Subject: Six-axis arm for lathe loading

We build loading cells for small machine shops and sell them through dealers, who also install and repair them. We now want our own six-axis robot arm with a parallel gripper. It takes round blanks from trays, loads them into a lathe through a side hatch and brings the turned parts back. Plan for 3,000 a year.

The arm must carry 7 kg at the finger tips, because dealers will fit heavier tools, and reach 723 mm from the first axis to the wrist centre. Top axis speeds, from the base outward, are 450, 380, 520, 550, 550 and 1,000°/s. It must swing at least 150° to either side and return to a loading point within ±0.05 mm. Forearm and tool must pass a hatch 300 mm wide. Our gripper has to hold oily blanks of 10 to 20 mm diameter, up to 1 kg. If the power fails, nothing may drop.

Coolant and chips get everywhere, so the arm must be sealed to IP67. Cables and hoses should run inside it.

The stand's top is 220 mm wide and 420 mm long, with M10 threads on a 168 mm square and two 6 mm dowels, 184 mm apart and 50 mm ahead of the centre. The tool flange is ISO 9409-1-50-4-M6. We supply the controller, which feeds 200 V motors through one connector at the rear. Two air lines at 5 bar and ten signal wires must reach the forearm.

Two people lift the arm onto its stand, so keep it under 42 kg with the gripper. A dealer must be able to change a motor or belt and restore the axis zeros on site.

We can spend 7,000 dollars on parts and assembly, without the controller.

---

J1 to J6 are the axes from the base outward.

**1. The worst load is a level, stretched arm**

The finger tips lie 167 mm beyond the wrist centre and 65 mm off the flange's axis, so 179 mm away. From J2 the lever is 330 + 343 + 179 = 852 mm, and 7 kg asks for 7 × 9.81 × 0.852 = 59 N·m. The links beyond J2, about 21 kg by estimate, add some 78 N·m.

J1 stands upright and carries no gravity torque. It must turn about 11 kg·m² (estimated), which its peak torque brings to 450°/s in 11 × 7.85 / 247 = 0.35 s at best.

**2. Splitting the reach**

J2 stands 50 mm ahead of J1, the lower arm is 330 mm long, and the wrist is 343 mm from J3 (340 along, 45 up). That makes 723 mm. Moving 100 mm from lower arm to forearm would add 7 N·m of payload torque at J3. Its 62 N·m would reach the drive's 69 before the longer forearm's own weight is counted.

**3. Motors beside the joints, so that the wrist passes the hatch**

Motors in line with the J5 and J6 reducers would be simplest. But the reducers end 70 and 71 mm from the middle, and a 100 W motor with brake and encoder is 96 mm long: 333 mm across, too wide for the hatch. So these two motors lie beside their joints and drive by toothed belt, and the other four follow the same pattern. The forearm is then about 200 mm wide over covers, air elbows and hoses.

Strain wave reducers suit the positioning task and have their own crossed-roller output bearings. Rated torque is motor torque at 3,000 rpm × ratio × 0.8, capped by the reducer.

| Axis | Motor | Overall ratio | Gravity load, N·m | Rated / peak, N·m | Motor rpm at top speed |
|---|---|---|---|---|---|
| J1 | 400 W | 80.8 | – | 82 / 247 | 6,060 |
| J2 | 600 W | 94.5 | 137 | 144 / 395 | 5,990 |
| J3 | 400 W | 68 | 62 | 69 / 127 | 5,890 |
| J4 | 100 W | 68 | 13.4 | 17.3 / 52 | 6,230 |
| J5 | 100 W | 66.7 | 13.8 | 17.0 / 39 | 6,110 |
| J6 | 100 W | 37.3 | 4.7 | 9.5 / 18.7 | 6,220 |

The motors allow 6,500 rpm. Each has a brake to hold its link in a power failure. J2's needs 137 / 94.5 = 1.45 N·m at the motor, and the order has to name that torque.

**4. Forks leave one side free for the cables**

J2 and J3 sit in forks. The near cheek takes the reducer's torque; the far cheek carries a hollow trunnion in a ball bearing. A single cheek would be lighter, but the harness would then need a hollow reducer or a path outside the joint. Here a 13 mm harness goes through a 43 mm bore.

At J1 and J4 the reducers are hollow, and the harness runs in guide tubes of 28 and 17 mm bore. J1 twists it by at most 170° either way over 450 mm of free length.

**5. Air through the wrist**

The J6 reducer on the flange's axis would save a gear pair, but its solid input shaft would block the middle. It therefore lies across the wrist and drives a hollow crown gear through a 24 : 28 bevel pair, leaving a 20 mm passage. Two 2 mm hoses reach a rotary union there, so J6 can turn ±360° without twisting them.

The bevel teeth are ground after hardening. Shims in steps of 0.02 mm, each worth 0.01 mm of play, set their backlash to 0.02 mm. Teeth that are only milled and hardened would cost less but need 0.08 mm, and the tips would then move by 0.08 / 28 × 65 = 0.19 mm when J6's load reverses, nearly twice the whole band of ±0.05 mm.

**6. Cast links**

A solid block for the lower arm would measure 184 × 178 × 458 mm and weigh 40 kg, nearly as much as the whole arm may. At 3,000 a year, metal dies for six aluminium castings are worthwhile. Sand cores form the closed hollows, which a plain die cannot release. Walls are mostly 4 to 6 mm. J2's peak torque asks little of them: if only the front and back walls of the lower arm's neck are counted, each about 110 × 4 mm and 110 mm apart, it stresses them to 395,000 / (110 × 4 × 110) = 8 MPa. Even tripled at a notch, that is well below the 60 MPa or so that A356-T6 bears in fatigue.

**7. Keeping coolant out**

Lip seals close the turning joints and O-rings the clamped ones. Covers lie on 1.5 mm closed-cell foam. Steel sleeves or spacers stop each screw when the foam is squeezed to 1 mm, so the seal doesn't depend on the fitter's hand.

**8. Limits and zeros**

A pin under the shoulder, 114 mm from J1, meets a sleeved bolt at 171°, one degree past the working limit. Urethane pads and a block stop J2 and J3; J4 to J6 rely on the controller's limits. For zeroing, a stepped pin joins reamed holes at J1, J2, J3 and J5; J4 and J6 use a gauge as well.

**9. Gripping oily blanks**

Two 25 mm pistons at 5 bar give 208 N a jaw at 85% efficiency. Each finger has a shallow vee with nitrile pads. With an assumed oily friction of 0.3 they hold 2 × 208 / 0.923 × 0.3 = 135 N. A 1 kg blank weighs 10 N, and J1 at full speed and reach adds 7.85² × 0.9 = 55 N outward. But J2 and J3 together, at full speed with the arm stretched, add 6.63² × 0.33 + 15.7² × 0.52 = 143 N and would pull it out, and J5 can add more. Larger pistons must prevent that, or a speed limit if the buyer agrees. Check valves keep the pressure if the supply fails. The air valve, which stands outside the arm, has two coils and a detent and stays put without current; one with a spring return would change over in a power failure and could open the jaws.

**Making**

- Base, shoulder, lower arm, elbow, forearm, wrist body: A356, gravity die cast on sand cores, T6, milled, painted. They need draft and milling stock.
- Eight covers: PC-ABS, moulded, 2.5 mm walls.
- Twelve gaskets: nitrile foam, die cut.
- Plates: laser cut. J2 and J3 share one motor plate, J5 and J6 another.
- Twelve pulleys: 7075, turned and grooved, one rim each.
- Flange, trunnions, input shafts, bevel gears: 42CrMo4, turned, with ground seats. The gears' teeth are milled, hardened and ground.
- Fingers and tool bracket: milled aluminium.

**Bought**

Motors, reducers, belts, bearings, seals, gripper actuator, rotary union, connectors, air fittings, backup cells and the air valve, which goes loose in the arm's box.

**Assembly**

1. Screw the J1 reducer into the base, and the shoulder onto it through the roof hatch. Add the J1 pulley, belt and motor, draw the base harness up through J1 and plug in the motor, then close the roof.
2. Lower the arm's hub, with reducer and bearing, into the shoulder's fork. Enter cartridge and trunnion from outside.
3. Build the wrist on the bench, mount it in the forearm, and join forearm to elbow.
4. Set the elbow into the lower arm's fork and fit the remaining drives.
5. Join the harnesses, close the covers, test for leaks, zero the axes and fit the tool.

**Service**

The side covers expose the J2, J3, J5 and J6 belts; at J5 two air elbows come off first. Plug pairs under the shoulder's cable cover and in the elbow cap part the harness, so that the J1 and J4 belts slip off over its free end. The cells lift out with a lid on the base. With its belt off a link has no brake, and J2 and J3 could drop with up to 137 and 62 N·m. So before either belt comes off, the gripper is removed and the link is put where it can't fall. For J2 the arm leans back on its stop pads with the forearm upright; at most 78 N·m then press on the pads, 130 mm from J2, with 78 / 0.13 = 600 N. For J3 the lower arm leans 45° forward and the forearm hangs freely. Two people guide the link while its brake is released, and it must lie at rest before the belt is touched. The tool must hang straight down before the J4, J5 or J6 belt comes off.

**Check against the brief**

- 3,000 a year: the dies and moulds are chosen for it; capacity to be confirmed.
- 7 kg at the tips: the drives hold it within rated torque, by estimated link masses, but J2 has only 5% in hand, so there it isn't shown until the links are weighed. If they are too heavy, a 30-tooth J2 pulley, with the motor's screw holes 2.5 mm nearer to J2, would give 155 N·m at 6,410 rpm. The wrist's bearings and bevel teeth are to be worked out and tested.
- 723 mm reach: met.
- Axis speeds: met by the motors, but not when lifting 7 kg at full reach. There J2, J3 and J5 hold 3,000 / ratio × 6 = 190, 265 and 270°/s at rated torque; is that enough for the buyer? J2's reducer input turns at 5,130 rpm, which its supplier must confirm.
- 150° swing: met, 170°; a J1 buffer for full speed may bring it down to 150°.
- ±0.05 mm: to be tested. If J6's load reverses, the play of the bevel teeth moves the tips by 0.02 / 28 × 65 = 0.05 mm, half of the band. Whether the other half covers the other axes, and the play that the aluminium wrist adds as it warms, is to be tested.
- 300 mm hatch: met, about 200 mm with the wrist straight and 260 mm with it bent.
- Blanks of 10 to 20 mm, 1 kg: diameters met, the jaws take about 7 to 25 mm; the grip is enough on paper for J1's swing, but not for J2 and J3 together; grip on oily parts to be tested. No switch reports a missed blank. One would fit the actuator's groove, but its lead has to cross J6; does the buyer want it?
- No drop on power failure: brakes on all axes, check valves at the gripper and a detented air valve outside; to be tested.
- IP67: to be tested.
- Cables and hoses inside: missed for two air hoses, which loop over the forearm from roof to cheek, and for the small hoses across J5 and at the gripper. The forearm pair can be changed without opening a cover, but may catch in the hatch. It must move inside and enter the fork through the wall at its root, clear of the J5 belt; room for the fittings above the J6 motor has to be checked. May the small hoses stay outside?
- Stand and flange: met; the foot is 200 mm wide and, with the connector, 365 mm long. If the bolt square is centred on the stand's top, the connector stands 265 − 210 = 55 mm past the rear edge; is there room?
- Rear connector, air lines and ten signal wires: met.
- 42 kg: met, about 37 kg by estimate.
- Repair on site: provided for; to be tried with a dealer.
- 7,000 dollars: not costed; quotes have to be gathered before the dies are ordered. Castings and shared plates serve it; ground bevel teeth add to it.

The stops are for slow moves only. At full speed J1 carries ½ × 11 × 7.85² = 340 J, which the controller and brakes must take. Should those fail, the J1 stop must still catch the loaded arm at full speed; its buffer may use 20° of the swing. J2's and J3's stops have to be worked out likewise. Thick spots in the shoulder's cable-side cheek may hold shrinkage, so the first castings need X-rays.

Not yet in the model that follows:

- needed before release: stops, forearm hoses, the torque of J2's brake, larger gripper pistons (unless the buyer accepts a speed limit).

design.py (build123d, millimetres) builds the pieces and their assembly, and ends with product, the parts list, where each made piece names the folder of its shop programs. Its other words: bodies: what moves as one, the first standing still; joins: how the copies of a body hold; joints: a tree, each at 0 in the pose drawn; stops: copies that meet at the end of a range; couples: gears, screws, belts and cables; order: each copy with the way it comes from, and how far; show: about six seconds of the product at work; stands: false if it is held, hung or bolted down; mounted: what a wall, door or bench holds; yearly: how many are made in a year; spec: the ratings, loads, sizes and flows of such a product; drives: what moves each axis; tools: tool points with their payload; harnesses: wires and cables with their ends, holds and runs, cut to length; fills: oil, gas, sand, potting or vacuum in a vessel, not drawn. Part 1 of 5:

FILE: design.py
"""Six-axis machine tending arm, 7 kg, 723 mm reach, with a hollow wrist and a parallel gripper."""
import math
from bisect import bisect
from collections import defaultdict, namedtuple
from functools import cache
from itertools import accumulate

from build123d import *


# ---------------------------------------------------------------- axes
# Each link is drawn with x along the shoulder's axis, -y forward and z up, the forearm level.
SHOULDER_AHEAD, SHOULDER_HIGH = 50, 345
ARM_LONG, ELBOW_RISE, FOREARM_LONG, FLANGE_AHEAD = 330, 45, 340, 73
ELBOW_UP, WRIST_DOWN, TOOL_TURN = 4, 56, 20
WRIST_BEND = 120
J2 = (-SHOULDER_AHEAD, SHOULDER_HIGH)  # y, z in the shoulder
J3 = (0, ARM_LONG)  # in the lower arm
J5 = (-FOREARM_LONG, 0)  # in the forearm


def polar(centre, radius, *angles):
    return [(centre[0] + radius * math.cos(math.radians(a)), centre[1] + radius * math.sin(math.radians(a))) for a in angles]


def circle_of(count, across, start=0, centre=(0, 0)):
    return polar(centre, across / 2, *(start + k * 360 / count for k in range(count)))


def between(first, last, share):
    return [tuple(a + (b - a) * share for a, b in zip(p, q)) for p, q in zip(first, last)]


def slopes(points):
    """The tangents of a closed cubic spline at its points."""
    count, fade = len(points), math.sqrt(3) - 2
    return [Vector(*(sum(-3 * fade ** j * (points[(k + j) % count][i] - points[k - j][i]) for j in range(1, 8)) for i in range(len(points[0])))) for k in range(count)]


def inset(outline, by):
    """An anticlockwise outline, moved inward."""
    return [(u - by * way.Y / way.length, v + by * way.X / way.length) for (u, v), way in zip(outline, slopes(outline))]


def oval(half, bottom, top):
    """The elbow's section: two half rounds and gently bowed flanks."""
    upper, lower = (0, top - half), (0, bottom + half)
    middle = (upper[1] + lower[1]) / 2
    return [(half + 0.5, middle), *polar(upper, half, 10, 36, 63, 90, 117, 144, 170), (-half - 0.5, middle), *polar(lower, half, 190, 216, 243, 270, 297, 324, 350)]


def box(u0, u1, v0, v1):
    return [(u0, v0), (u1, v0), (u1, v1), (u0, v1)]


def both_sides(half):
    return [*half, *((-u, v) for u, v in half[::-1])]


def side(x, at=(0, 0), way=None):
    """A plane across the joint axes at x, looking outward; its own x is the link's y."""
    return Plane((x, *at), x_dir=(0, 1, 0), z_dir=(way or math.copysign(1, x), 0, 0))


def ahead(y, at=(0, 0), way=-1):
    """A plane across the forearm at y, looking forward (or back)."""
    return Plane((at[0], y, at[1]), x_dir=(1, 0, 0), z_dir=(0, way, 0))


def level(z, at=(0, 0), way=1):
    return Plane((*at, z), x_dir=(1, 0, 0), z_dir=(0, 0, way))


def turned_about(points, centre, angle):
    """Points of a pattern, turned by angle and set down at centre."""
    c, s = math.cos(math.radians(angle)), math.sin(math.radians(angle))
    return [(centre[0] + u * c - v * s, centre[1] + u * s + v * c) for u, v in points]


# ---------------------------------------------------------------- outer shapes
# A link's skin runs from its waist (the outline in the middle plane) to its rim (the outline under the cover).
WALL, COVER_WALL, STOCK, DRAFT = 4.5, 2.5, 1.5, 0.025
GASKET_SHEET, GASKET, GASKET_HOLE = 1.5, 1, 6.6  # closed-cell nitrile, free and fitted: a steel sleeve or spacer round each screw sets the squeeze
HUB_R, CHEEK_R = 69, 55

SHOULDER_HALF, SHOULDER_GAP, SHOULDER_ROOF = 86, 60.5, 245
SHOULDER_RIM = [(-68, 132), (-46, 130), (-16, 130), (16, 130), (46, 130), (68, 132), (80, 144), (83, 166), (83, 196), (83, 226), (77, 251), (54, 273),
                (35, 302), (24, 335), *polar(J2, HUB_R, 20, 47, 74, 101, 128, 155, 182, 209), (-96, 281), (-87, 251), (-84, 221), (-83, 192), (-83, 166), (-80, 144)]
SHOULDER_WAIST = [(-80, 105), (-56, 101), (-20, 101), (20, 101), (58, 101), (83, 105), (97, 124), (100, 156), (100, 194), (100, 228), (94, 256), (61, 278),
                  (37, 303), (27, 336), *polar(J2, HUB_R + 2.5, 20, 47, 74, 101, 128, 155, 182, 209), (-100, 280), (-96, 250), (-96, 220), (-96, 189), (-96, 156), (-94, 124)]
SHOULDER_SCOOP = Plane((0, -98, 187), (1, 0, 0), (0, 0.31, 1))  # clears the lower arm at full forward lean
SHOULDER_WEDGES = [(box(-105, 105, 95, 144), 68), (box(50, 108, 100, 226), 65)]  # cored out at the foot and at the back, as far as x
SKIRT_D, BASE_TOP = 168, 86.5

ARM_HALF, ARM_GAP, HUB_HALF, SADDLE, SADDLE_R = 92, 72, 58, (58, 58), 150
ARM_BOW = (50, 140)  # centre of the kidney's lower end
ARM_RIM = [*polar(ARM_BOW, 53, 186, 203, 217, 229, 240, 251, 262, 273, 285, 300, 320, 346), (104, 161), (102, 201), (94, 243), (80, 283), (65, 319),
           *polar(J3, CHEEK_R, 22, 52, 82, 112, 142, 172, 202), (-37, 281), (-22, 250), (-12, 217), (-7, 185), (-4, 157)]
ARM_WAIST = [(-47, 86), (-60, 44), *polar((0, 0), HUB_R + 1, 174, 206, 238, 270, 302, 334), (72, 6), (82, 44), (93, 83), (103, 122), (108, 162), (106, 202), (97, 244), (83, 284), (68, 320),
             *polar(J3, CHEEK_R + 3, 22, 52, 82, 112, 142, 172, 202), (-40, 279), (-25, 247), (-16, 210), (-19, 170), (-32, 128)]
ARM_FLANK = HUB_HALF - 0.5  # as cast, 3 clear of the shoulder's cheeks; only the hub's bosses stand higher, and they are faced
# x at the hub, x at the fork, share of the way from waist to rim
ARM_FLARE = [(0, 0, 0), (14, 12, 0), (38, 32, 0.004), (ARM_FLANK - 1, 48, 0.006), (ARM_FLANK, 54, 0.05), (ARM_FLANK, 60, 0.2), (ARM_FLANK, 66, 0.5),
             (ARM_FLANK - 0.5, 72, 0.8), (ARM_FLANK - 2, 78, 0.985), (69, 85, 0.995), (ARM_HALF + STOCK, ARM_HALF + STOCK, 1)]
ARM_MIX = [0] * 11 + [0.4] + [1] * 15 + [0.6, 0.2]  # for each point of the waist: 0 flares as the hub, 1 as the fork

ELBOW_HALF, ELBOW_FRONT, ELBOW_BACK = 69.5, -82, 58
ELBOW_ROWS = [(ELBOW_FRONT - STOCK, 57, -17, 102), (-77, 59, -35, 103), (-63, 61, -53, 104), (-42, 63, -67, 105), (-16, 64, -73, 106), (10, 64, -73, 106),
              (36, 63, -67, 104), (ELBOW_BACK + STOCK, 61, -56, 100)]  # y, half width, bottom, top

FOREARM_HALF, FOREARM_GAP, FOREARM_ROOT, FORK_ROOT, ROOT_R = 64, 44, -83.5, -250, 57
FOREARM_RIM = [(-292, -50), (-258, -49), (-224, -52), (-192, -53), (-162, -51), (-136, -42), (-120, -24), (-115, 0), (-120, 23), (-137, 39), (-162, 48),
               (-192, 52), (-224, 53), (-258, 53), (-292, 53), *polar(J5, CHEEK_R, 75, 105, 135, 165, 195, 225, 255), (-324, -53)]
FOREARM_WAIST = [(-292, -53), (-258, -53), (-224, -56), (-190, -58), (-154, -58), (-120, -52), (-98, -30), (-92, 0), (-98, 30), (-120, 50), (-154, 57),
                 (-190, 58), (-224, 58), (-258, 57), (-292, 57), *polar(J5, CHEEK_R + 3, 75, 105, 135, 165, 195, 225, 255), (-323, -56)]

WRIST_R, NOSE_R, NOSE_AHEAD, WRIST_HALF, WRIST_FAR = 45, 40.5, 49, 42.5, 40
FAR_CHEEK = FOREARM_GAP + 1  # the far cheek and the wrist's far side are set back: the wrist passes its pilot with 2 to spare

# Covers: the rim, the crown's outline, the height, where along the rim's points the screws stand, the sprue's stub inside, and raised pips.
Cover = namedtuple("Cover", "rim crown high screws stub pips", defaults=[()])
SCREW_INSET, WELL_D, WELL_FLOOR, BOSS_D, PIP_D, PIP_HIGH = 7.5, 8, 3.5, 10, 9, 2.5


def crown(rim, spine, share=0.3):
    """The flat top of a cover: its rim drawn in toward a middle line."""
    line = [between([a], [b], k / 20)[0] for a, b in zip(spine, spine[1:]) for k in range(21)]
    return between([min(line, key=lambda q: math.dist(p, q)) for p in rim], rim, share)


ELBOW_RIM = oval(*ELBOW_ROWS[-1][1:])
HOOD_SIDE = [(24, 0), (44, 1), (55, 9), (58, 26), (58, 47), (56, 70), (46, 88), (25, 95)]
HOOD_RIM = [(0, 0), *HOOD_SIDE, (0, 96), *((-x, y) for x, y in HOOD_SIDE[::-1])]
SHOULDER_COVER = Cover(SHOULDER_RIM, crown(SHOULDER_RIM, [(0, 195), (-8, 245), J2]), 27, [2, 3.25, 6, 8.3, 10.5, 14, 17.5, 21.25, 23.75, 27.2], (-42, 250), [(12, 267)])
ARM_COVER = Cover(ARM_RIM, crown(ARM_RIM, [ARM_BOW, (49, 190), (40, 240), J3]), 23, [4.5, 12.75, 15.2, 17, 19.8, 22.5, 25, 27, 28], (68, 240), [(76, 188)])
FOREARM_COVER = Cover(FOREARM_RIM, crown(FOREARM_RIM, [(-166, -4), J5]), 23, [0, 3, 6.2, 8.8, 12, 13.5, 15.75, 18.25, 20.8], (-262, 18))
ELBOW_CAP = Cover(ELBOW_RIM, crown(ELBOW_RIM, [(0, 0), (0, 34)]), 36, [1.6, 4, 6.4, 10, 12, 14], (0, 22))
HOOD = Cover(HOOD_RIM, crown(HOOD_RIM, [(-12, 42), (12, 42)], 0.6), 7, [4.2, 6.9, 11.1, 13.8], (0, 50))  # its screws stand behind the J2 hub


def screws_of(cover):
    line = inset(cover.rim, SCREW_INSET)
    ways, spots = slopes(line), []
    for at in cover.screws:
        a, b, t = int(at), (int(at) + 1) % len(line), at % 1
        p = Vector(line[a]) * (1 + 2 * t) * (1 - t) ** 2 + ways[a] * t * (1 - t) ** 2 + Vector(line[b]) * t * t * (3 - 2 * t) + ways[b] * t * t * (t - 1)
        spots.append((round(p.X, 1), round(p.Y, 1)))
    return spots


# ---------------------------------------------------------------- drives, all
# Servo motors: z = 0 is the flange's face, the shaft points up, the sockets stand on the +y side.
Motor = namedtuple("Motor", "watts square pilot circle screw shaft shaft_long key end_screw stator brake encoder plate")
MOTOR_600 = Motor(600, 60, 50, 70, 5, 14, 24, 5, 5, 76, 34, 22, 4)
MOTOR_400 = MOTOR_600._replace(watts=400, stator=58)
MOTOR_100 = Motor(100, 40, 30, 46, 4, 8, 17, 3, 3, 50, 28, 18, 3)
SOCKET_HIGH, SOCKET_ASIDE, SOCKET_LONG = 9, 8, 9

# Strain wave units: z = 0 is the flexspline flange's face, the case lies below. Bolts: count, circle, screw.
# At J2 and J3 the case's body is the circular spline itself, 110 across in size 32 and 85 in size 25.
Bolts = namedtuple("Bolts", "count circle screw")
Reducer = namedtuple("Reducer", "ratio cup output output_bolts dowel seal case_bolts flange_thick body long bore shaft shaft_long")
Dowel = namedtuple("Dowel", "d long")
LARGE_DOWEL, SMALL_DOWEL, TOOL_DOWEL = Dowel(5, 14), Dowel(4, 10), Dowel(6, 20)
J1_REDUCER = Reducer(50, 82, 120, Bolts(12, 84, 6), LARGE_DOWEL, 145, Bolts(12, 133, 5), 8, 122, 50, 36, 45, 25)
J2_REDUCER = Reducer(80, 82, 100, Bolts(12, 80, 6), LARGE_DOWEL, 130, Bolts(16, 120, 4), 8, 110, 57, 0, 12, 0)
J3_REDUCER = Reducer(50, 64, 80, Bolts(8, 66, 5), LARGE_DOWEL, 105, Bolts(12, 95, 4), 8, 85, 46, 0, 12, 0)
J4_REDUCER = Reducer(50, 52, 70, Bolts(8, 54, 4), SMALL_DOWEL, 90, Bolts(8, 80, 4), 8, 72, 38, 21, 30, 16)
NECK, SEAL_WIDE, CUP_FLOOR = 16, 7, 15
LEDGE_THICK, LEDGE_RIB = 7, 9  # in the hubs of J2 and J3
# A guide tube guards the harness from a hollow input shaft. Its flange end is rounded; a bell mouth on its tip covers the pulley's screws.
Tube = namedtuple("Tube", "flange pilot across bore long bolts mouth flare")
J1_TUBE, J4_TUBE = Tube(58, J1_REDUCER.bore, 31, 28, 92, Bolts(4, 50, 3), 40, 5), Tube(44, J4_REDUCER.bore, 19, 17, 69, Bolts(4, 36, 3), 32, 6)
TUBE_FLANGE, MOUTH_GRIP = 3, 5
TUBE_BOLTS = {J1_REDUCER: J1_TUBE.bolts, J4_REDUCER: J4_TUBE.bolts}
# The wrist's units have an input shaft, and their output stands proud of the case. J5 is the flat type of size 20, J6 the cup type of size 17.
FlatReducer = namedtuple("FlatReducer", "ratio across long output proud shaft_end output_bolts case_bolts sunk dowel spigot", defaults=[0])
J5_REDUCER = FlatReducer(50, 70, 30, 45, 10, 41, Bolts(8, 36, 4), Bolts(8, 64, 3), 0, SMALL_DOWEL)
J6_REDUCER = FlatReducer(30, 65, 37, 45, 4, 47, Bolts(6, 22, 4), Bolts(8, 57, 3), 3, None, 52)
CASE_NOSE, SPIGOT_LONG = (61, 5.5), 3.5  # the J6 case enters the cheek seal on a cone of 20 degrees, DIN 3760, and is centred by its spigot
FLAT_PILOT, FLAT_PILOT_DEEP = 12, 4.5

# Toothed belts of the HTD round profile, and their pulleys.
Profile = namedtuple("Profile", "pitch cord groove deep belt back face")
HTD_5M, HTD_3M = Profile(5, 0.57, 3.2, 2.2, 12, 1.7, 16), Profile(3, 0.38, 2.1, 1.3, 6, 1.2, 9)
Belt = namedtuple("Belt", "profile small large long")
J1_BELT, J2_BELT, J3_BELT = Belt(HTD_5M, 24, 38, 265), Belt(HTD_5M, 24, 28, 425), Belt(HTD_5M, 24, 32, 500)
J4_BELT, J5_BELT, J6_BELT = Belt(HTD_3M, 30, 40, 222), Belt(HTD_3M, 30, 40, 444), Belt(HTD_3M, 30, 32, 336)
PULLEY_OFF, RIM_HIGH, PULLEY_HUB_D = 8, 2, 18
BELT_PLAY = 1  # a drive's two pulleys have their rims on opposite sides, and the belt runs between them with this play
SHAFT_STEP = 3  # the end screw draws each pulley against this step in its shaft


def tip_radius(profile, teeth):
    return teeth * profile.pitch / math.tau - profile.cord


def rim_thick(profile):
    return (profile.face - profile.belt - BELT_PLAY) / 2


def span(belt):
    """The distance between the shafts."""
    straight, step = belt.long - (belt.small + belt.large) * belt.profile.pitch / 2, (belt.large - belt.small) * belt.profile.pitch / math.pi
    return (straight + math.sqrt(straight ** 2 - 2 * step ** 2)) / 4


def bolt_circle(bolts, centre=(0, 0)):
    return circle_of(bolts.count, bolts.circle, 180 / bolts.count, centre)


# Motor plates: the sockets' side is +y; slots run along the belt.
Plate = namedtuple("Plate", "motor corners slots slot_angle")
SLOT_PLAY = 4
J1_PLATE = Plate(MOTOR_400, [(-30, -31), (30, -31), (45, -16), (45, 21), (32, 31), (-32, 31), (-45, 21), (-45, -16)], box(-38, 38, -7, 13), 90)
ARM_PLATE = Plate(MOTOR_600, [(-18, -51), (18, -51), (32, -31), (32, 38), (26, 49), (-26, 49), (-32, 38), (-32, -31)], [(-10, -41), (10, -41), (23, 39), (-23, 39)], 90)
J4_PLATE = Plate(MOTOR_100, [(-23, -23), (-7, -35), (7, -35), (32.5, -16), (32.5, 19), (23, 23), (-23, 23)], [(26.5, -8), (26.5, 12), (0, -27)], 90)  # all clear of the J3 reducer
WRIST_PLATE = Plate(MOTOR_100, [(-23, -23), (23, -23), (38, -7), (38, 7), (23, 23), (-23, 23), (-38, 7), (-38, -7)], [(-29, 0), (29, 0)], 0)

J1_FACE, J1_FLOOR, J1_MOTOR_FACE = 90, 96.5, 129
# A plate closes the hatch that the shoulder is screwed down through. The J1 motor and belt come out through its window, under the hood.
J1_MOTOR, HATCH = (0, span(J1_BELT)), [(40, -48), (46.5, -28), (46.5, 67), (31, 83), (14, 87)]
ROOF, ROOF_WINDOW, ROOF_THICK = [(59, -60), (59, 70), (48, 88), (26, 96.5)], [(46.5, 9), *HATCH[2:]], 3
ROOF_SCREWS = [(0, -54), *both_sides([(49, -51), (52.5, -8)])]
CHEEK_WALL, PAD = 8, 4.5
J2_FACE, J2_LEAN = HUB_HALF + 1.5, 7.5
J3_FACE, J3_LEAN = ELBOW_HALF + 1.5, 16
(J2_MOTOR,), (J3_MOTOR,) = polar(J2, span(J2_BELT), J2_LEAN - 90), polar(J3, span(J3_BELT), J3_LEAN - 90)
J4, J4_FACE, J4_WALL, J4_MOTOR_FACE = (0, ELBOW_RISE), ELBOW_FRONT + 3, -73, -51
J4_MOTOR = (0, ELBOW_RISE - span(J4_BELT))
J5_LEAN, J6_LEAN, J5_FACE, J6_FACE = -4, -5.5, 40, -34
(J5_MOTOR,), (J6_MOTOR,) = polar(J5, span(J5_BELT), J5_LEAN), polar(J5, span(J6_BELT), J6_LEAN)

# Straight bevel pair of J6, about the wrist centre. Each gear gives half of the backlash.
BEVEL_MODULE, PINION_TEETH, CROWN_TEETH, BEVEL_FACE, BACKLASH = 2, 24, 28, 8, 0.02

# Bearings, lip seals and washers: bore, outside, width.
Ring = namedtuple("Ring", "bore outside wide")
B6201, B6901, B6810, B6813, RA5008 = Ring(12, 32, 10), Ring(12, 24, 6), Ring(50, 65, 7), Ring(65, 85, 10), Ring(50, 66, 8)
TRUNNION_SEAL, FLANGE_SEAL, LINER_SEAL = Ring(50, 65, 5), Ring(55, 65, 5), Ring(24, 32, 4)
J5_SEAL, CHEEK_SEAL = Ring(J5_REDUCER.output, 55, 4), Ring(J6_REDUCER.across, 80, 5)
PINION_SHIM = Ring(26.1, 37, 0.3)  # its thickness is picked in steps of 0.02 to set the backlash
LARGE_END_WASHER, SMALL_END_WASHER, EARTH_WASHER, STUD_WASHER = Ring(5.3, 20, 1.5), Ring(3.2, 12, 1), Ring(4.3, 8, 1.2), Ring(9, 12.5, 2)
GASKET_SPACER, COVER_SLEEVE, TAIL_WASHER = Ring(4.2, 6.4, GASKET), Ring(4.3, 6, GASKET + WELL_FLOOR), Ring(5.3, 15, 1.2)
J1_WASHER, TRUNNION_SEAT = Ring(6.4, 12, 1.6), 13
PRESS, SLIDE, CLAMP_GAP = 0.02, 0.02, 0.1  # a ring pressed into aluminium, a journal free along its axis, and what a clamped ring stands proud
O_RING_CORD, O_RING_GROOVE = 1.5, (2.1, 1.15)
GLAND, NOSE_REBATE = (2.4, 2.2), (69.4, 0.65)  # round a spigot: what the gland adds to its diameter, and its length; under the retainer: across, deep
O_RINGS = {"Trunnion O-ring": (52, O_RING_CORD), "Liner O-ring": (LINER_SEAL.bore, O_RING_CORD), "Retainer O-ring": (67, 1), "J6 O-ring": (CASE_NOSE[0], O_RING_CORD)}
BONDED_SEAL, HOUSING_GASKET = Ring(4.1, 7.2, 1), 1.25

# Cable brackets: a foot with two screws, and a tongue in a rubber cap that the harness is tied to.
BRACKET_THICK, BRACKET_WIDE, BRACKET_FOOT, BRACKET_HOLES = 1.5, 12, box(-18, 18, 5, 17), [(-11, 11), (11, 11)]
SHORT_TONGUE, LONG_TONGUE, TIE_BACK, CAP_WALL, CAP_LONG = 24, 56, 7, 1, 12
Bracket = namedtuple("Bracket", "at angle")  # the tongue's root, and the way the harness runs, in the wall's plane
BASE_BRACKET, BASE_BRACKET_Z = Bracket((9, 124), -90), 52
J1_BRACKET, J2_BRACKET, ARM_BRACKET = Bracket((20, 178), -90), Bracket((6, 256), -62), Bracket((38, 226), -75)
ELBOW_BRACKET, J4_BRACKET, FOREARM_BRACKET = Bracket((-32.5, 28), 90), Bracket((32.5, 28), -90), Bracket((-168, 12), 0)
# The harnesses part under the shoulder's cable cover and in the elbow's cap. There the plug pairs are strapped onto a twin air union; the strap isn't drawn
SHOULDER_UNION, ELBOW_UNION, UNION_D, UNION_LONG, UNION_APART, UNION_WEB = (54, 184), (0, -13), 9, 26, 17, 4
BRIDGE, BRIDGE_SCREWS, BRIDGE_THICK = [(12, -24), (20, -4), (50, -4), (50, 6)], both_sides([(43.5, 1)]), 3
# The gripper's hoses loop over J5 from a tie at the fork's root to a pin across the wrist's slot. They cross J6 in a rotary union:
# its housing floats in a rubber bush in the tool bracket, and a forked stay on that pin keeps its stem from turning.
HOSE_BRACKET, TIE_PIN, TIE_PIN_GAP = Bracket((4, -4), 0), Dowel(4, 40), 1.5
SWIVEL, SWIVEL_BUSH, STEM_D, STEM_LONG, STEM_FLAT = Ring(10, 20, 25), Ring(19.6, 24.4, 12), 16, 18, 5
STEM_PORTS, SWIVEL_PORTS, COLLET_D, COLLET_LONG = [(2.5, -3.2), (2.5, 3.2)], [(-4, 3), (4, 3)], 5.5, 6
STAY_WIDE, STAY_HOLES = 10, (-4.5, -12.5)

# The board and the cells hang under a lid on the connector box, and lift out with it.
LID, LID_WINDOW, LID_SCREWS = box(-68, 68, 129, 223), box(-55, 55, 143, 209), [(x, y) for x in (-61, 0, 61) for y in (136, 216)]
BOARD_SIZE, BOARD_THICK, BOARD_HOLES, BOARD_AT = (96, 36), 1.6, box(-43, 43, -13, 13), (0, 164)
CELL_D, CELL_LONG, CELL_HOLES, CELLS_AT = 19, 72, [(-43, 0), (43, 0)], (0, 196)
STANDOFF, STANDOFF_HOLE, STANDOFFS = 12, 5.4, turned_about(BOARD_HOLES, BOARD_AT, 0) + turned_about(CELL_HOLES, CELLS_AT, 0)
FOOT, FOOT_THICK, FOOT_HOLES, FOOT_SPOT, FOOT_DOWELS, FOOT_DOWEL_D = 200, 12, box(-84, 84, -84, 84), 18, [(-92, -50), (92, -50)], 6
BOX_HALF, BOX_BACK, BOX_TOP = 73, 224, 82
BOTTOM_PLATE, BOTTOM_SUNK = box(-64, 64, -51, 217), 5
BOTTOM_SCREWS = [(x, y) for x in (-57, 57) for y in (-44, 41, 125, 210)] + [(0, -44), (0, 210)]
SOCKET_PLATE, SOCKET_PLATE_THICK = box(-70, 70, 4, 80), 4
SOCKET_PLATE_SCREWS = box(-63, 63, 18, 73)
SOCKET_AT, SOCKET_HOLE, SOCKET_SCREWS = (0, 51), (86, 35), box(-51.5, 51.5, -16, 16)  # cut-out of a size 16 B bulkhead housing
AIR_INLETS, EARTH_STUD = [(-12, 21), (12, 21)], (40, 21)
AIR_OUTLETS, AIR_ROOF = [(-9, -232), (9, -232)], (46, 56)
USER_FACE, USER_THREAD = level(55.5, (-28, -208)), (16, 9)  # the socket of the user's signal wires
SEAM_AT, SEAM_D, DIMPLES = (-368, -17), 26, [(-371, 3), (-267, 31), (-242, 31)]  # the ring and the dimples on the near forearm cover
AIR_STUDS, AIR_BOSS, AIR_STUD_LONG, AIR_SHOULDER, PORT_SEAT = [(-287, -6), (-274, -11)], 53, 36, 30.6, 0.5  # the shoulder presses a foam washer against the cover

# Stops, about a degree past the controller's limits. At J1 a pin under the shoulder's nose meets a sleeved M12 bolt;
# the pin's tip bends before its seat in the casting yields, and it is driven out from above.
STOP_RADIUS, STOP_NOSE, NOSE_HALF, BUFFER, BUFFER_STUD = 114, (104, 132), 17, (26, 15), (12, 22)
STOP_TIP, STOP_SHANK = 10, 20
BUFFER_AT, STOP_PIN_AT = (0, STOP_RADIUS), (0, -STOP_RADIUS)
STOP_PAD, TALL_STOP_PAD, PAD_STUD = (14, 3), (14, 5), (4, 5)  # urethane, where the links would meet
ROOF_PADS = [level(SHOULDER_ROOF, (x, -71.5)) for x in (-30, 30)]
CHEEK_PADS = [Plane((s * 68, 60, 272.6), z_dir=(s * 0.17, 0.6, 0.78)) for s in (1, -1)]
SADDLE_PAD = Plane((0, *polar(SADDLE, SADDLE_R, 80)[0]), z_dir=(0, *polar((0, 0), 1, 80)[0]))
# Downward, an ear on the drive side of the elbow's hub meets a urethane block inside the lower arm's cheek. Both are given as they meet, and turned about J3.
J3_DOWN, J3_EAR, STOP_BLOCK, BLOCK_THICK, BLOCK_HOLES = 70, box(-82, -50, -6.5, 11), box(-85, -65, -30, -6), 7.5, [(-80, -24), (-70, -24)]
EAR_TURN, EAR_SLOPE = 48, Plane((58, -80, 0), z_dir=(1, 1, 0))
BLOCK_TURN = EAR_TURN + J3_DOWN  # the ear's draft leaves a degree
BLOCK_SCREWS = turned_about(BLOCK_HOLES, J3, BLOCK_TURN)

# Zeroing. At J1, J2, J3 and J5 a stepped pin goes through a reamed hole of one link into one of the next; plugs close those in the cheeks.
# At J4 a gauge sits in the elbow's pocket and pins the forearm; at J6 it sits on the flange's dowel and pins the bearing retainer.
ZERO_SHANK, ZERO_TIP, ZERO_DEEP = 6, 4, 4
EAR_R = STOP_RADIUS - BUFFER[0] / 2 - 4  # the shoulder's zeroing ear passes inside the stop buffer
J1_ZERO, (FORK_ZERO,), J4_ZERO, J6_ZERO = (-79, -43), polar((0, 0), 46, -60), level(-ROOT_R + 0.3, (0, -97), -1), (36.5, 0)

# Each earth wire has a screw of its own, on a machined seat that is masked from the paint: the first brings the earth, the second passes it on
BASE_EARTH, SHOULDER_EARTH, ARM_EARTH = [(42, 92), (-42, 104)], [(62, 222), (44, 250)], [(78, 216), (71, 236)]
ELBOW_EARTH, FOREARM_EARTH = both_sides([(-43.5, 51)]), [(-138, -4)]

# Tool, in the flange's frame.
TOOL_D, WEDGE_TILT, WEDGE_AT, WEDGE_HALF = 100, 39, (-22, 40), 39
TOOL_SCREWS = polar((0, 0), 45, *range(-15, 196, 30), 255, 285)
GRIPPER, GRIPPER_SCREWS, JAW_STROKE, JAW_AT = (96, 40, 44), box(-33, 33, -12, 12), 10, 32
GRIPPER_PORTS, THROTTLE = [(-26, 22), (26, 38)], (26, 7)

# ---------------------------------------------------------------- machined features
# Each has its mouths (planes that look out of the metal), a diameter or an outline, and a depth.
# "line" is a seat bored in line from the far side; "jig" is tapped, "pin" is reamed and "mouth" is countersunk in a drill jig; a "rim" is an edge that the mill breaks.
# A "slot" takes a dowel beside a pilot: it runs along the radius, so that the dowel only clocks the piece.
Cut = namedtuple("Cut", "kind name mouths size depth cored", defaults=[0])
PITCH = {3: 0.5, 4: 0.7, 5: 0.8, 6: 1, 8: 1, 12: 1.75, 16: 1.5}  # M8 and M16 are fine, for the air inlets and the user's socket
CLEAR = {3: 3.4, 4: 4.5, 5: 5.5, 6: 6.6, 10: 11}
LEAD_IN, HUB_DATUM, FORK_DATUM, DOWEL_PLAY = 0.5, 61, 52, 1
EDGE_BREAK = 0.3  # round the milled faces of the castings; it isn't drawn


def sides(x, points, way=None):
    return [side(x, p, way) for p in points]


def aheads(y, points, way=-1):
    return [ahead(y, p, way) for p in points]


def levels(z, points, way=1):
    return [level(z, p, way) for p in points]


def around(plane, bolts, below=0):
    return [Plane(plane.from_local_coords((u, v, -below)), plane.x_dir, plane.z_dir) for u, v in bolt_circle(bolts)]


def holes_of(bracket):
    return turned_about(BRACKET_HOLES, *bracket)


def reducer_seat(unit, face, proud):
    """The bores in a hub for a unit whose flange face stands proud of it."""
    ledge = NECK + unit.flange_thick
    return [Cut("pocket", "reducer flange room", [face.offset(-proud)], unit.seal - 1.5, ledge - proud, unit.body - 4),
            Cut("seat", "seal seat", [face.offset(-proud)], unit.seal, SEAL_WIDE, unit.seal - 1.5),
            Cut("seat", "reducer pilot", [face.offset(-ledge)], unit.body, 15, unit.body - 4),
            Cut("tap", "reducer case screws", around(face, unit.case_bolts, ledge), unit.case_bolts.screw, 9)]


def on_circle(plane, bolts, turn=0):
    """The dowel's place, between two screws."""
    return Plane(plane.from_local_coords(polar((0, 0), bolts.circle / 2, turn)[0]), plane.x_dir, plane.z_dir)


def trunnion_seat(x):
    """The datum bore is cut with the seat; the reducer's side of the hub takes its zero from it."""
    return [Cut("seat", "6810 bearing and seal seat", [side(x)], B6810.outside - PRESS, TRUNNION_SEAT, 56),
            Cut("seat", "datum bore", [side(x + TRUNNION_SEAT)], HUB_DATUM, 4, 56), Cut("ream", "zeroing hole", [side(x, FORK_ZERO)], ZERO_TIP, ZERO_DEEP)]


def zero_hole(face, axis):
    return side(-face - CHEEK_WALL, turned_about([FORK_ZERO], axis, 0)[0])


def fork_cuts(face, axis, unit, motor, lean, cover, half, feet):
    """Both cheeks of a fork: the drive side at +x, the cable side at -x. The reducer's face and both bores are finished from +x."""
    floor, slots = face + CHEEK_WALL, turned_about(ARM_PLATE.slots, motor, lean + 180)
    return [*(Cut("face", "cover face", [side(s * half)], 900, 5) for s in (1, -1)),
            Cut("back", "reducer face", [side(face, axis)], unit.output_bolts.circle + 16, 3, CARTRIDGE_D),
            Cut("pocket", "cartridge face", [side(floor + 3, axis)], unit.output_bolts.circle + 17, 3, CARTRIDGE_D - 6),
            Cut("pocket", "motor pads", sides(floor + 3, slots), 15, 3),
            Cut("seat", "cartridge bore", [side(floor, axis)], CARTRIDGE_D, CHEEK_WALL + 2, CARTRIDGE_D - 4),
            Cut("drill", "reducer screws", around(side(floor, axis), unit.output_bolts), CLEAR[unit.output_bolts.screw], CHEEK_WALL + 2),
            Cut("ream", "reducer dowel", [on_circle(side(floor, axis), unit.output_bolts)], unit.dowel.d, CHEEK_WALL + 2),
            Cut("tap", "motor plate screws", sides(floor, slots), 5, CHEEK_WALL + 2),
            Cut("pocket", "trunnion face", [side(-floor - 3, axis)], 79, 3, 46),
            Cut("pocket", "bracket and earth pads", sides(-floor - PAD - 3, feet), 15, 3),
            Cut("pocket", "zeroing pad", [zero_hole(face, axis).offset(3)], 16, 3),
            Cut("seat", "trunnion O-ring gland", [side(-floor, axis)], TRUNNION_D + GLAND[0], GLAND[1], TRUNNION_D - 4),
            Cut("line", "trunnion bore", [side(GLAND[1] - floor, axis)], TRUNNION_D, CHEEK_WALL - GLAND[1], TRUNNION_D - 4),
            Cut("ream", "zeroing hole", [zero_hole(face, axis)], ZERO_SHANK, CHEEK_WALL),
            Cut("tap", "trunnion screws", around(side(-floor, axis), TRUNNION_BOLTS), 4, CHEEK_WALL + 2),
            Cut("tap", "bracket and earth screws", sides(-floor - PAD, feet), 4, 7.5),
            *(Cut("tap", "cover screws", sides(s * half, screws_of(cover)), 4, 9) for s in (1, -1))]


# ---------------------------------------------------------------- turned pieces
# Outside and inside as (diameter, from, to) steps along z.
Turned = namedtuple("Turned", "outside inside cuts", defaults=[(), ()])
CARTRIDGE_D, CARTRIDGE_PILOT, CARTRIDGE_TOP, TRUNNION_D, TRUNNION_BOLTS = 56, 6, 11, 52, Bolts(6, 63, 4)
SLIP, PUSH_FIT = 0.04, 0.01  # come off a turned and off a ground spigot or pin that is pushed in by hand
INPUT_KEYS, INPUT_KEY, INPUT_END, INPUT_COLLAR = (-32.5, 24), (4, 12), 31.5, -25  # where the two keys lie; their width and length


def cartridge_of(unit):
    """Centres the reducer in the cheek and holds the 6201; its flange spreads the load of the reducer's screws."""
    bolts, low, lip = unit.output_bolts, 0.2 - CARTRIDGE_PILOT, B6201.wide + 3
    return Turned([(CARTRIDGE_D - SLIP, low, CHEEK_WALL), (bolts.circle + 13, CHEEK_WALL, CARTRIDGE_TOP), (42, CARTRIDGE_TOP, lip)], [(B6201.outside, low, B6201.wide), (27, B6201.wide, lip)],
                  [Cut("drill", "screw holes", around(level(CARTRIDGE_TOP), bolts), CLEAR[bolts.screw], 4)])


def input_shaft_of(unit):
    """Runs in the cartridge's 6201 and in a 6901 behind the wave generator; the tail screw clamps that ring and the generator against the collar."""
    tail = 0.5 - unit.long
    return Turned([(B6901.bore, tail, INPUT_COLLAR), (17, INPUT_COLLAR, 0), (B6201.bore, 0, INPUT_END)], (),
                  [Cut("tap", "end screw", [mouth], 5, 10.5) for mouth in (level(INPUT_END), level(tail, way=-1))])


TRUNNION = Turned([(B6810.bore - SLIDE, -22, -CHEEK_WALL), (TRUNNION_D - SLIP, -CHEEK_WALL, 0), (72, 0, 4)], [(43, -22, 4)],
                  [Cut("drill", "screw holes", around(level(4), TRUNNION_BOLTS), CLEAR[4], 5)])
STOP_PIN = Turned([(STOP_TIP, -BUFFER[1], -1.5), (STOP_SHANK + 3, -1.5, 0), (STOP_SHANK + 2.5 * PRESS, 0, STOP_NOSE[1] - STOP_NOSE[0] - 0.5)])
HUB_SEAT, HUB_TIP, HUB_D, HUB_PILOT, HUB_BOLTS, DRIVER_HOLE = 35, 32, 2 * WRIST_R - 2, 56, Bolts(6, 80, 3), ZERO_SHANK
HUB_DOWEL = 60  # degrees round the hub, so that it passes the pilot as the wrist slides into the fork
TILT_HUB = Turned([(HUB_PILOT - SLIP, HUB_TIP, HUB_SEAT), (HUB_D, HUB_SEAT, WRIST_HALF)], [(10, HUB_TIP, J5_FACE), (J5_REDUCER.output, J5_FACE, WRIST_HALF)],
                  [Cut("drill", "reducer screws", around(level(HUB_TIP, way=-1), J5_REDUCER.output_bolts), CLEAR[4], 9),
                   Cut("sink", "screw heads", around(level(HUB_TIP, way=-1), J5_REDUCER.output_bolts), 7.5, 4),
                   Cut("ream", "reducer dowel", [on_circle(level(J5_FACE), J5_REDUCER.output_bolts)], SMALL_DOWEL.d, 9),
                   Cut("ream", "wrist dowel and zeroing hole", [on_circle(level(WRIST_HALF), HUB_BOLTS, HUB_DOWEL)], SMALL_DOWEL.d, 9),
                   Cut("drill", "wrist screws", around(level(WRIST_HALF), HUB_BOLTS), CLEAR[3], 9),
                   Cut("sink", "screw heads", around(level(WRIST_HALF), HUB_BOLTS), 6, 3.2)])
# Along the flange's axis, from the wrist centre.
SLOT_HALF, SLOT_FLOOR, GEAR_ROOM, BEARING_AT = 15, 8, 16, NOSE_AHEAD - RA5008.wide
RETAINER_BOLTS, SPINDLE_SCREWS, PASSAGE, SPINDLE_PILOT = Bolts(6, 74, 3), circle_of(4, 42, 22.5), 20, 32
RETAINER = Turned([(2 * NOSE_R, NOSE_AHEAD, 58)], [(61, NOSE_AHEAD, 53), (FLANGE_SEAL.outside, 53, 58)],
                  [Cut("drill", "screw holes", around(level(58), RETAINER_BOLTS), CLEAR[3], 10), Cut("ream", "zeroing hole", [level(58, J6_ZERO)], ZERO_TIP, ZERO_DEEP)])
FLANGE_D, FLANGE_BOLTS, FLANGE_DOWEL = 63, Bolts(4, 50, 6), (25, 0)  # ISO 9409-1-50-4-M6
LINER_COLLAR, LINER_END, GEAR_SCREW_SUNK = 44, 51, 7  # the collar is shut in between the crown gear and the flange's pilot, and closes the O-ring's gland
FLANGE = Turned([(SPINDLE_PILOT - SLIP, 46, NOSE_AHEAD), (FLANGE_SEAL.bore, NOSE_AHEAD, 59), (FLANGE_D - SLIP, 59, FLANGE_AHEAD)],
                [(LINER_SEAL.bore + GLAND[0], 46, 48), (LINER_SEAL.bore + 0.2, 48, LINER_END + 0.3), (PASSAGE, LINER_END + 0.3, 67), (31.5, 67, FLANGE_AHEAD)],
                [Cut("drill", "gear screws", levels(FLANGE_AHEAD, SPINDLE_SCREWS), CLEAR[4], 25), Cut("sink", "screw heads", levels(FLANGE_AHEAD, SPINDLE_SCREWS), 8, GEAR_SCREW_SUNK),
                 Cut("tap", "tool screws", around(level(FLANGE_AHEAD), FLANGE_BOLTS), 6, 8.6), Cut("ream", "tool dowel", [level(FLANGE_AHEAD, FLANGE_DOWEL)], 6, 7)])
LINER = Turned([(LINER_SEAL.bore + 0.04, SLOT_FLOOR + 1, LINER_COLLAR), (28, LINER_COLLAR, 45.8), (LINER_SEAL.bore, 45.8, LINER_END)], [(PASSAGE, SLOT_FLOOR + 1, LINER_END)])
PINION_WEB, PINION_SEAT = 26, -J6_FACE - PINION_SHIM.wide
PINION_CUTS = [Cut("drill", "screw holes", around(level(PINION_SEAT), J6_REDUCER.output_bolts), CLEAR[4], 10)]
CROWN_CUTS = [Cut("tap", "flange screws", levels(NOSE_AHEAD - CLAMP_GAP, SPINDLE_SCREWS), 4, 8)]

TOOL_HUB, RING_RIM = 72, 3
TOOL_PLATE = Turned([(TOOL_D, -5, 0), (TOOL_HUB - SLIP, 0, 7 - CLAMP_GAP)], [(FLANGE_D, -5, 0), (24, 0, 7 - CLAMP_GAP)],
                    [Cut("drill", "flange screws", around(level(7), FLANGE_BOLTS), CLEAR[6], 8), Cut("sink", "screw heads", around(level(7), FLANGE_BOLTS), 11, 4),
                     Cut("ream", "dowel", [level(7, FLANGE_DOWEL)], 6, 8), Cut("tap", "ring screws", levels(0, TOOL_SCREWS), 3, 6.5)])
BRACKET_SCREWS, BRACKET_DISC, BRACKET_BORE = box(-28, 28, -14, 14), (2 * WEDGE_HALF, 13, 25), 24
TOOL_RING = Turned([(TOOL_D - 2, 0, RING_RIM), (80, RING_RIM, 13)], [(TOOL_HUB, 0, 7), (BRACKET_BORE, 7, 13)],
                   [Cut("drill", "ring screws", levels(0, TOOL_SCREWS, -1), CLEAR[3], 4), Cut("drill", "bracket screws", levels(7, BRACKET_SCREWS, -1), CLEAR[4], 7),
                    Cut("sink", "screw heads", levels(7, BRACKET_SCREWS, -1), 8, 2.6), Cut("slot", "dowel", [level(7, FLANGE_DOWEL, -1)], TOOL_DOWEL.d, 6.5)])
WEDGE_FACE = Plane((0, *WEDGE_AT), (1, 0, 0), (0, -math.sin(math.radians(WEDGE_TILT)), math.cos(math.radians(WEDGE_TILT))))
FINGER_SCREWS = [(-5, 0), (6, 0)]

# Pulleys: z = 0 under the rim. Keyed ones have a bore and a key; hollow ones sit on the end of a reducer's shaft.
Pulley = namedtuple("Pulley", "profile teeth bore key hub unit", defaults=[0, 0, None])
LARGE_MOTOR_PULLEY, SMALL_MOTOR_PULLEY = Pulley(HTD_5M, J2_BELT.small, MOTOR_600.shaft, MOTOR_600.key), Pulley(HTD_3M, J5_BELT.small, MOTOR_100.shaft, MOTOR_100.key)
J2_PULLEY, J3_PULLEY = (Pulley(HTD_5M, belt.large, B6201.bore, INPUT_KEY[0], CHEEK_WALL + PULLEY_OFF - B6201.wide) for belt in (J2_BELT, J3_BELT))
J1_PULLEY, J4_PULLEY = Pulley(HTD_5M, J1_BELT.large, 35, unit=J1_REDUCER), Pulley(HTD_3M, J4_BELT.large, 20, unit=J4_REDUCER)
J5_PULLEY, J6_PULLEY = (SMALL_MOTOR_PULLEY._replace(teeth=belt.large) for belt in (J5_BELT, J6_BELT))
PULLEY_WEB = {HTD_5M: 6, HTD_3M: 4}


def shaft_bolts(unit):
    return Bolts(6, (unit.bore + unit.shaft) / 2, 3)


def blank_of(pulley):
    tip, face, rim = 2 * round(tip_radius(pulley.profile, pulley.teeth), 2), pulley.profile.face, rim_thick(pulley.profile)
    outside = [(PULLEY_HUB_D, -pulley.hub, 0)] * bool(pulley.hub) + [(round(tip) + 2 * RIM_HIGH, 0, rim), (tip, rim, face)]
    if not pulley.unit:
        return Turned(outside, [(pulley.bore, -pulley.hub, face)])
    web = face - PULLEY_WEB[pulley.profile]
    return Turned(outside, [(pulley.unit.shaft, 0, web), (pulley.bore, web, face)], [Cut("drill", "screw holes", around(level(face), shaft_bolts(pulley.unit)), CLEAR[3], face - web + 0.5)])


def keyway_top(pulley):
    return pulley.bore / 2 + {3: 1.4, 4: 1.8, 5: 2.3}[pulley.key]  # DIN 6885


# ---------------------------------------------------------------- machining of the castings
J1_POSTS, J4_POSTS = turned_about(J1_PLATE.slots, J1_MOTOR, 180), turned_about(J4_PLATE.slots, J4_MOTOR, 180)
J1_SEATS, J4_SEATS = levels(J1_MOTOR_FACE - MOTOR_400.plate, J1_POSTS), aheads(J4_MOTOR_FACE - MOTOR_100.plate, J4_POSTS, 1)
SHOULDER_FEET, ARM_FEET = [*holes_of(J1_BRACKET), *holes_of(J2_BRACKET), *SHOULDER_EARTH, SHOULDER_UNION], holes_of(ARM_BRACKET) + ARM_EARTH
ARM_PLUG, CHEEK_PLUG, ROOT_PLUG = side(ARM_FLANK, (-31, 70)), Plane((56, *polar(J5, CHEEK_R + 1, 234)[0]), z_dir=(0, *polar((0, 0), 1, 234)[0])), ahead(FORK_ROOT, (-26, -32))
BASE_CUTS = [
    Cut("face", "mounting face", [level(0, way=-1)], 900, 5),
    Cut("recess", "bottom plate recess", [level(0, way=-1)], [(x + math.copysign(1, x), -y - math.copysign(1, y)) for x, y in BOTTOM_PLATE], BOTTOM_SUNK),
    Cut("drill", "foot bolts", levels(0, FOOT_HOLES, -1), CLEAR[10], FOOT_THICK + 1),
    Cut("ream", "locating dowels", levels(0, FOOT_DOWELS, -1), FOOT_DOWEL_D, FOOT_THICK + 1),
    Cut("tap", "bottom plate screws", levels(BOTTOM_SUNK, BOTTOM_SCREWS, -1), 4, 8.5),
    Cut("face", "top face", [level(BASE_TOP)], 900, 5),
    *reducer_seat(J1_REDUCER, level(J1_FACE), J1_FACE - BASE_TOP),
    Cut("sink", "foot bolt faces", levels(FOOT_THICK, FOOT_HOLES), FOOT_SPOT, STOCK),
    Cut("rim", "foot bolt faces", levels(FOOT_THICK, FOOT_HOLES), FOOT_SPOT, EDGE_BREAK),
    Cut("mouth", "foot bolts", levels(FOOT_THICK - STOCK, FOOT_HOLES), CLEAR[10], LEAD_IN),
    Cut("mouth", "locating dowels", levels(FOOT_THICK, FOOT_DOWELS), FOOT_DOWEL_D, LEAD_IN),
    Cut("tap", "stop buffer", [level(BASE_TOP, BUFFER_AT)], BUFFER_STUD[0], 27),
    Cut("ream", "zeroing hole", [level(BASE_TOP, J1_ZERO)], ZERO_TIP, ZERO_DEEP),
    Cut("face", "socket plate face", [ahead(BOX_BACK, way=1)], 900, 5),
    Cut("tap", "socket plate screws", aheads(BOX_BACK, SOCKET_PLATE_SCREWS, 1), 4, 9),
    Cut("tap", "lid screws", levels(BASE_TOP, LID_SCREWS), 4, 7),
    Cut("sink", "earth seats", levels(BASE_BRACKET_Z - 2, BASE_EARTH, -1), 14, 2),
    Cut("jig", "bracket and earth screws", levels(BASE_BRACKET_Z, holes_of(BASE_BRACKET) + BASE_EARTH, -1), 4, 8)]

SHOULDER_CUTS = [
    *fork_cuts(J2_FACE, J2, J2_REDUCER, J2_MOTOR, J2_LEAN, SHOULDER_COVER, SHOULDER_HALF, SHOULDER_FEET),
    Cut("face", "underside", [level(J1_FACE - 2, way=-1)], 900, 5),
    Cut("seat", "J1 pilot", [level(J1_FACE - 2, way=-1)], J1_REDUCER.output, 2, 64),
    Cut("back", "J1 screw faces", [level(J1_FLOOR, way=-1)], 97, 4, 66),
    Cut("drill", "J1 screws", around(level(J1_FACE, way=-1), J1_REDUCER.output_bolts), CLEAR[6], 9),
    Cut("ream", "J1 dowel", [on_circle(level(J1_FACE, way=-1), J1_REDUCER.output_bolts)], J1_REDUCER.dowel.d, 9),
    Cut("ream", "zeroing hole", [level(J1_FACE - 2, J1_ZERO, -1)], ZERO_SHANK, 11),
    Cut("sink", "stop pin face", [level(STOP_NOSE[0] - 2, STOP_PIN_AT, -1)], STOP_SHANK + 5, 2),
    Cut("ream", "stop pin", [level(STOP_NOSE[0], STOP_PIN_AT, -1)], STOP_SHANK, STOP_NOSE[1] - STOP_NOSE[0] + 1),
    Cut("rim", "stop pin face", [level(STOP_NOSE[0] - 1, STOP_PIN_AT, -1)], STOP_SHANK + 5, EDGE_BREAK),
    Cut("mouth", "stop pin", [level(STOP_NOSE[1], STOP_PIN_AT)], STOP_SHANK, LEAD_IN),
    Cut("land", "hood face", [level(SHOULDER_ROOF)], box(0.5 - SHOULDER_GAP, SHOULDER_GAP - 0.5, -90, 110), 3),
    Cut("sink", "J1 motor seats", [seat.offset(2) for seat in J1_SEATS], 14, 2),
    Cut("jig", "J1 motor plate screws", J1_SEATS, 5, 10),
    Cut("jig", "roof screws and stop pads", levels(SHOULDER_ROOF, ROOF_SCREWS + screws_of(HOOD)) + ROOF_PADS + CHEEK_PADS, 4, 10)]
ARM_GATE = Cut("gate", "gate flat", [ahead(108.3, (0, 174), 1)], 50, 6)
ARM_CUTS = [
    ARM_GATE,
    Cut("jig", "stop pad", [SADDLE_PAD], PAD_STUD[0], 10),
    Cut("tap", "leak-test plug", [ARM_PLUG.offset(0.5)], 6, 9),
    Cut("sink", "stop block pads", sides(J3_FACE + CHEEK_WALL + 2, BLOCK_SCREWS), 14, 2),
    Cut("drill", "stop block screws", sides(J3_FACE + CHEEK_WALL, BLOCK_SCREWS), CLEAR[5], CHEEK_WALL),
    *fork_cuts(J3_FACE, J3, J3_REDUCER, J3_MOTOR, J3_LEAN, ARM_COVER, ARM_HALF, ARM_FEET),
    *(Cut("pocket", "hub face", [side(s * (HUB_HALF + 10))], 2 * HUB_R + 8, 10, cored) for s, cored in ((1, 116), (-1, 56))),
    *reducer_seat(J2_REDUCER, side(J2_FACE), J2_FACE - HUB_HALF), *trunnion_seat(-HUB_HALF)]
ELBOW_CUTS = [
    *(Cut("face", "hub face", [side(s * ELBOW_HALF)], 900, 5) for s in (1, -1)),
    *reducer_seat(J3_REDUCER, side(J3_FACE), J3_FACE - ELBOW_HALF), *trunnion_seat(-ELBOW_HALF),
    Cut("face", "front face", [ahead(ELBOW_FRONT)], 900, 5),
    Cut("seat", "J4 pilot", [ahead(ELBOW_FRONT, J4)], J4_REDUCER.output, J4_FACE - ELBOW_FRONT, 38),
    Cut("pocket", "zeroing gauge seat", aheads(ELBOW_FRONT, [(-4, -27), (4, -27)]), 9, 4.5),
    Cut("back", "J4 screw faces", [ahead(J4_WALL, J4)], 62, 3, 40),
    Cut("drill", "J4 screws", around(ahead(J4_FACE, J4), J4_REDUCER.output_bolts), CLEAR[4], 9),
    Cut("ream", "J4 dowel", [on_circle(ahead(J4_FACE, J4), J4_REDUCER.output_bolts)], J4_REDUCER.dowel.d, 8),
    Cut("face", "cap face", [ahead(ELBOW_BACK, way=1)], 900, 5),
    Cut("tap", "cap screws", aheads(ELBOW_BACK, screws_of(ELBOW_CAP), 1), 4, 10.5),
    Cut("tap", "bracket and earth screws", aheads(ELBOW_BACK, holes_of(ELBOW_BRACKET) + holes_of(J4_BRACKET) + BRIDGE_SCREWS + ELBOW_EARTH, 1), 4, 8.3),
    Cut("sink", "J4 motor seats", [seat.offset(2) for seat in J4_SEATS], 11, 2),
    Cut("jig", "J4 motor plate screws", J4_SEATS, 4, 8.5)]
J5_LEDGE, J6_BEARING, AIR_FACE = J5_FACE + J5_REDUCER.proud, -FAR_CHEEK - CHEEK_SEAL.wide - 1 - B6813.wide, level(AIR_ROOF[1], (0, AIR_OUTLETS[0][1]))
J5_PAD = side(J5_LEDGE + 2.5, J5)
DRIVER_HOLES, J5_ZERO = sides(J5_PAD.origin.X, turned_about(bolt_circle(HUB_BOLTS), J5, WRIST_DOWN)), on_circle(J5_PAD, HUB_BOLTS, HUB_DOWEL)
FOREARM_CUTS = [
    *(Cut("face", "cover face", [side(s * FOREARM_HALF)], 900, 5) for s in (1, -1)),
    *(Cut("tap", "cover screws", sides(s * FOREARM_HALF, screws_of(FOREARM_COVER)), 4, 9) for s in (1, -1)),
    Cut("tap", "J5 motor plate screws", sides(FOREARM_HALF, turned_about(WRIST_PLATE.slots, J5_MOTOR, J5_LEAN)), 4, 9),
    Cut("tap", "J6 motor plate, bracket and earth screws", sides(-FOREARM_HALF, turned_about(WRIST_PLATE.slots, J6_MOTOR, J6_LEAN) + holes_of(FOREARM_BRACKET) + FOREARM_EARTH), 4, 9),
    Cut("seat", "J5 reducer pilot", [J5_PAD], J5_REDUCER.across, 2.5, 48),
    Cut("seat", "J5 seal seat", [side(J5_LEDGE, J5)], J5_SEAL.outside, J5_SEAL.wide + 0.5, 48),
    Cut("seat", "datum bore", [side(J5_LEDGE - J5_SEAL.wide - 0.5, J5)], FORK_DATUM, 2.5, 48),
    Cut("tap", "J5 reducer screws", around(side(J5_LEDGE, J5), J5_REDUCER.case_bolts), 3, 7),
    Cut("drill", "driver holes", DRIVER_HOLES, DRIVER_HOLE, 9.5),
    Cut("ream", "J5 zeroing hole", [J5_ZERO], ZERO_SHANK, 9.5),
    Cut("pin", "J4 zeroing hole", [J4_ZERO], ZERO_TIP, ZERO_DEEP),
    Cut("pocket", "air stud faces", sides(AIR_BOSS + 3, AIR_STUDS), 15, 3),
    Cut("tap", "air studs", sides(AIR_BOSS, AIR_STUDS), 5, 11),
    Cut("pocket", "6813 boss face", [side(J6_BEARING - 10, J5)], B6813.outside + 1.5, 10, 76),
    Cut("seat", "6813 bearing seat", [side(J6_BEARING, J5)], B6813.outside - PRESS, B6813.wide, 76),
    Cut("seat", "cheek seal seat", [side(J6_BEARING + B6813.wide, J5)], CHEEK_SEAL.outside, 7, 74),
    Cut("jig", "hose bracket screws", aheads(FORK_ROOT, holes_of(HOSE_BRACKET)), 4, 7),
    Cut("jig", "leak-test plugs", [CHEEK_PLUG.offset(0.5), ROOT_PLUG], 6, 10.5),
    Cut("face", "root face", [ahead(FOREARM_ROOT, way=1)], 900, 5),
    *reducer_seat(J4_REDUCER, ahead(J4_FACE, way=1), J4_FACE - FOREARM_ROOT),
    Cut("pocket", "air outlet face", [AIR_FACE.offset(6)], 34, 6),
    Cut("pocket", "user socket face", [USER_FACE.offset(4)], 22, 4),
    Cut("jig", "user socket", [USER_FACE], USER_THREAD[0], 11),
    Cut("tap", "air outlets", levels(AIR_ROOF[1], AIR_OUTLETS), 5, 12)]
J6_LEDGE, NOSE_FACE = J6_FACE - J6_REDUCER.proud, ahead(CLAMP_GAP - NOSE_AHEAD)
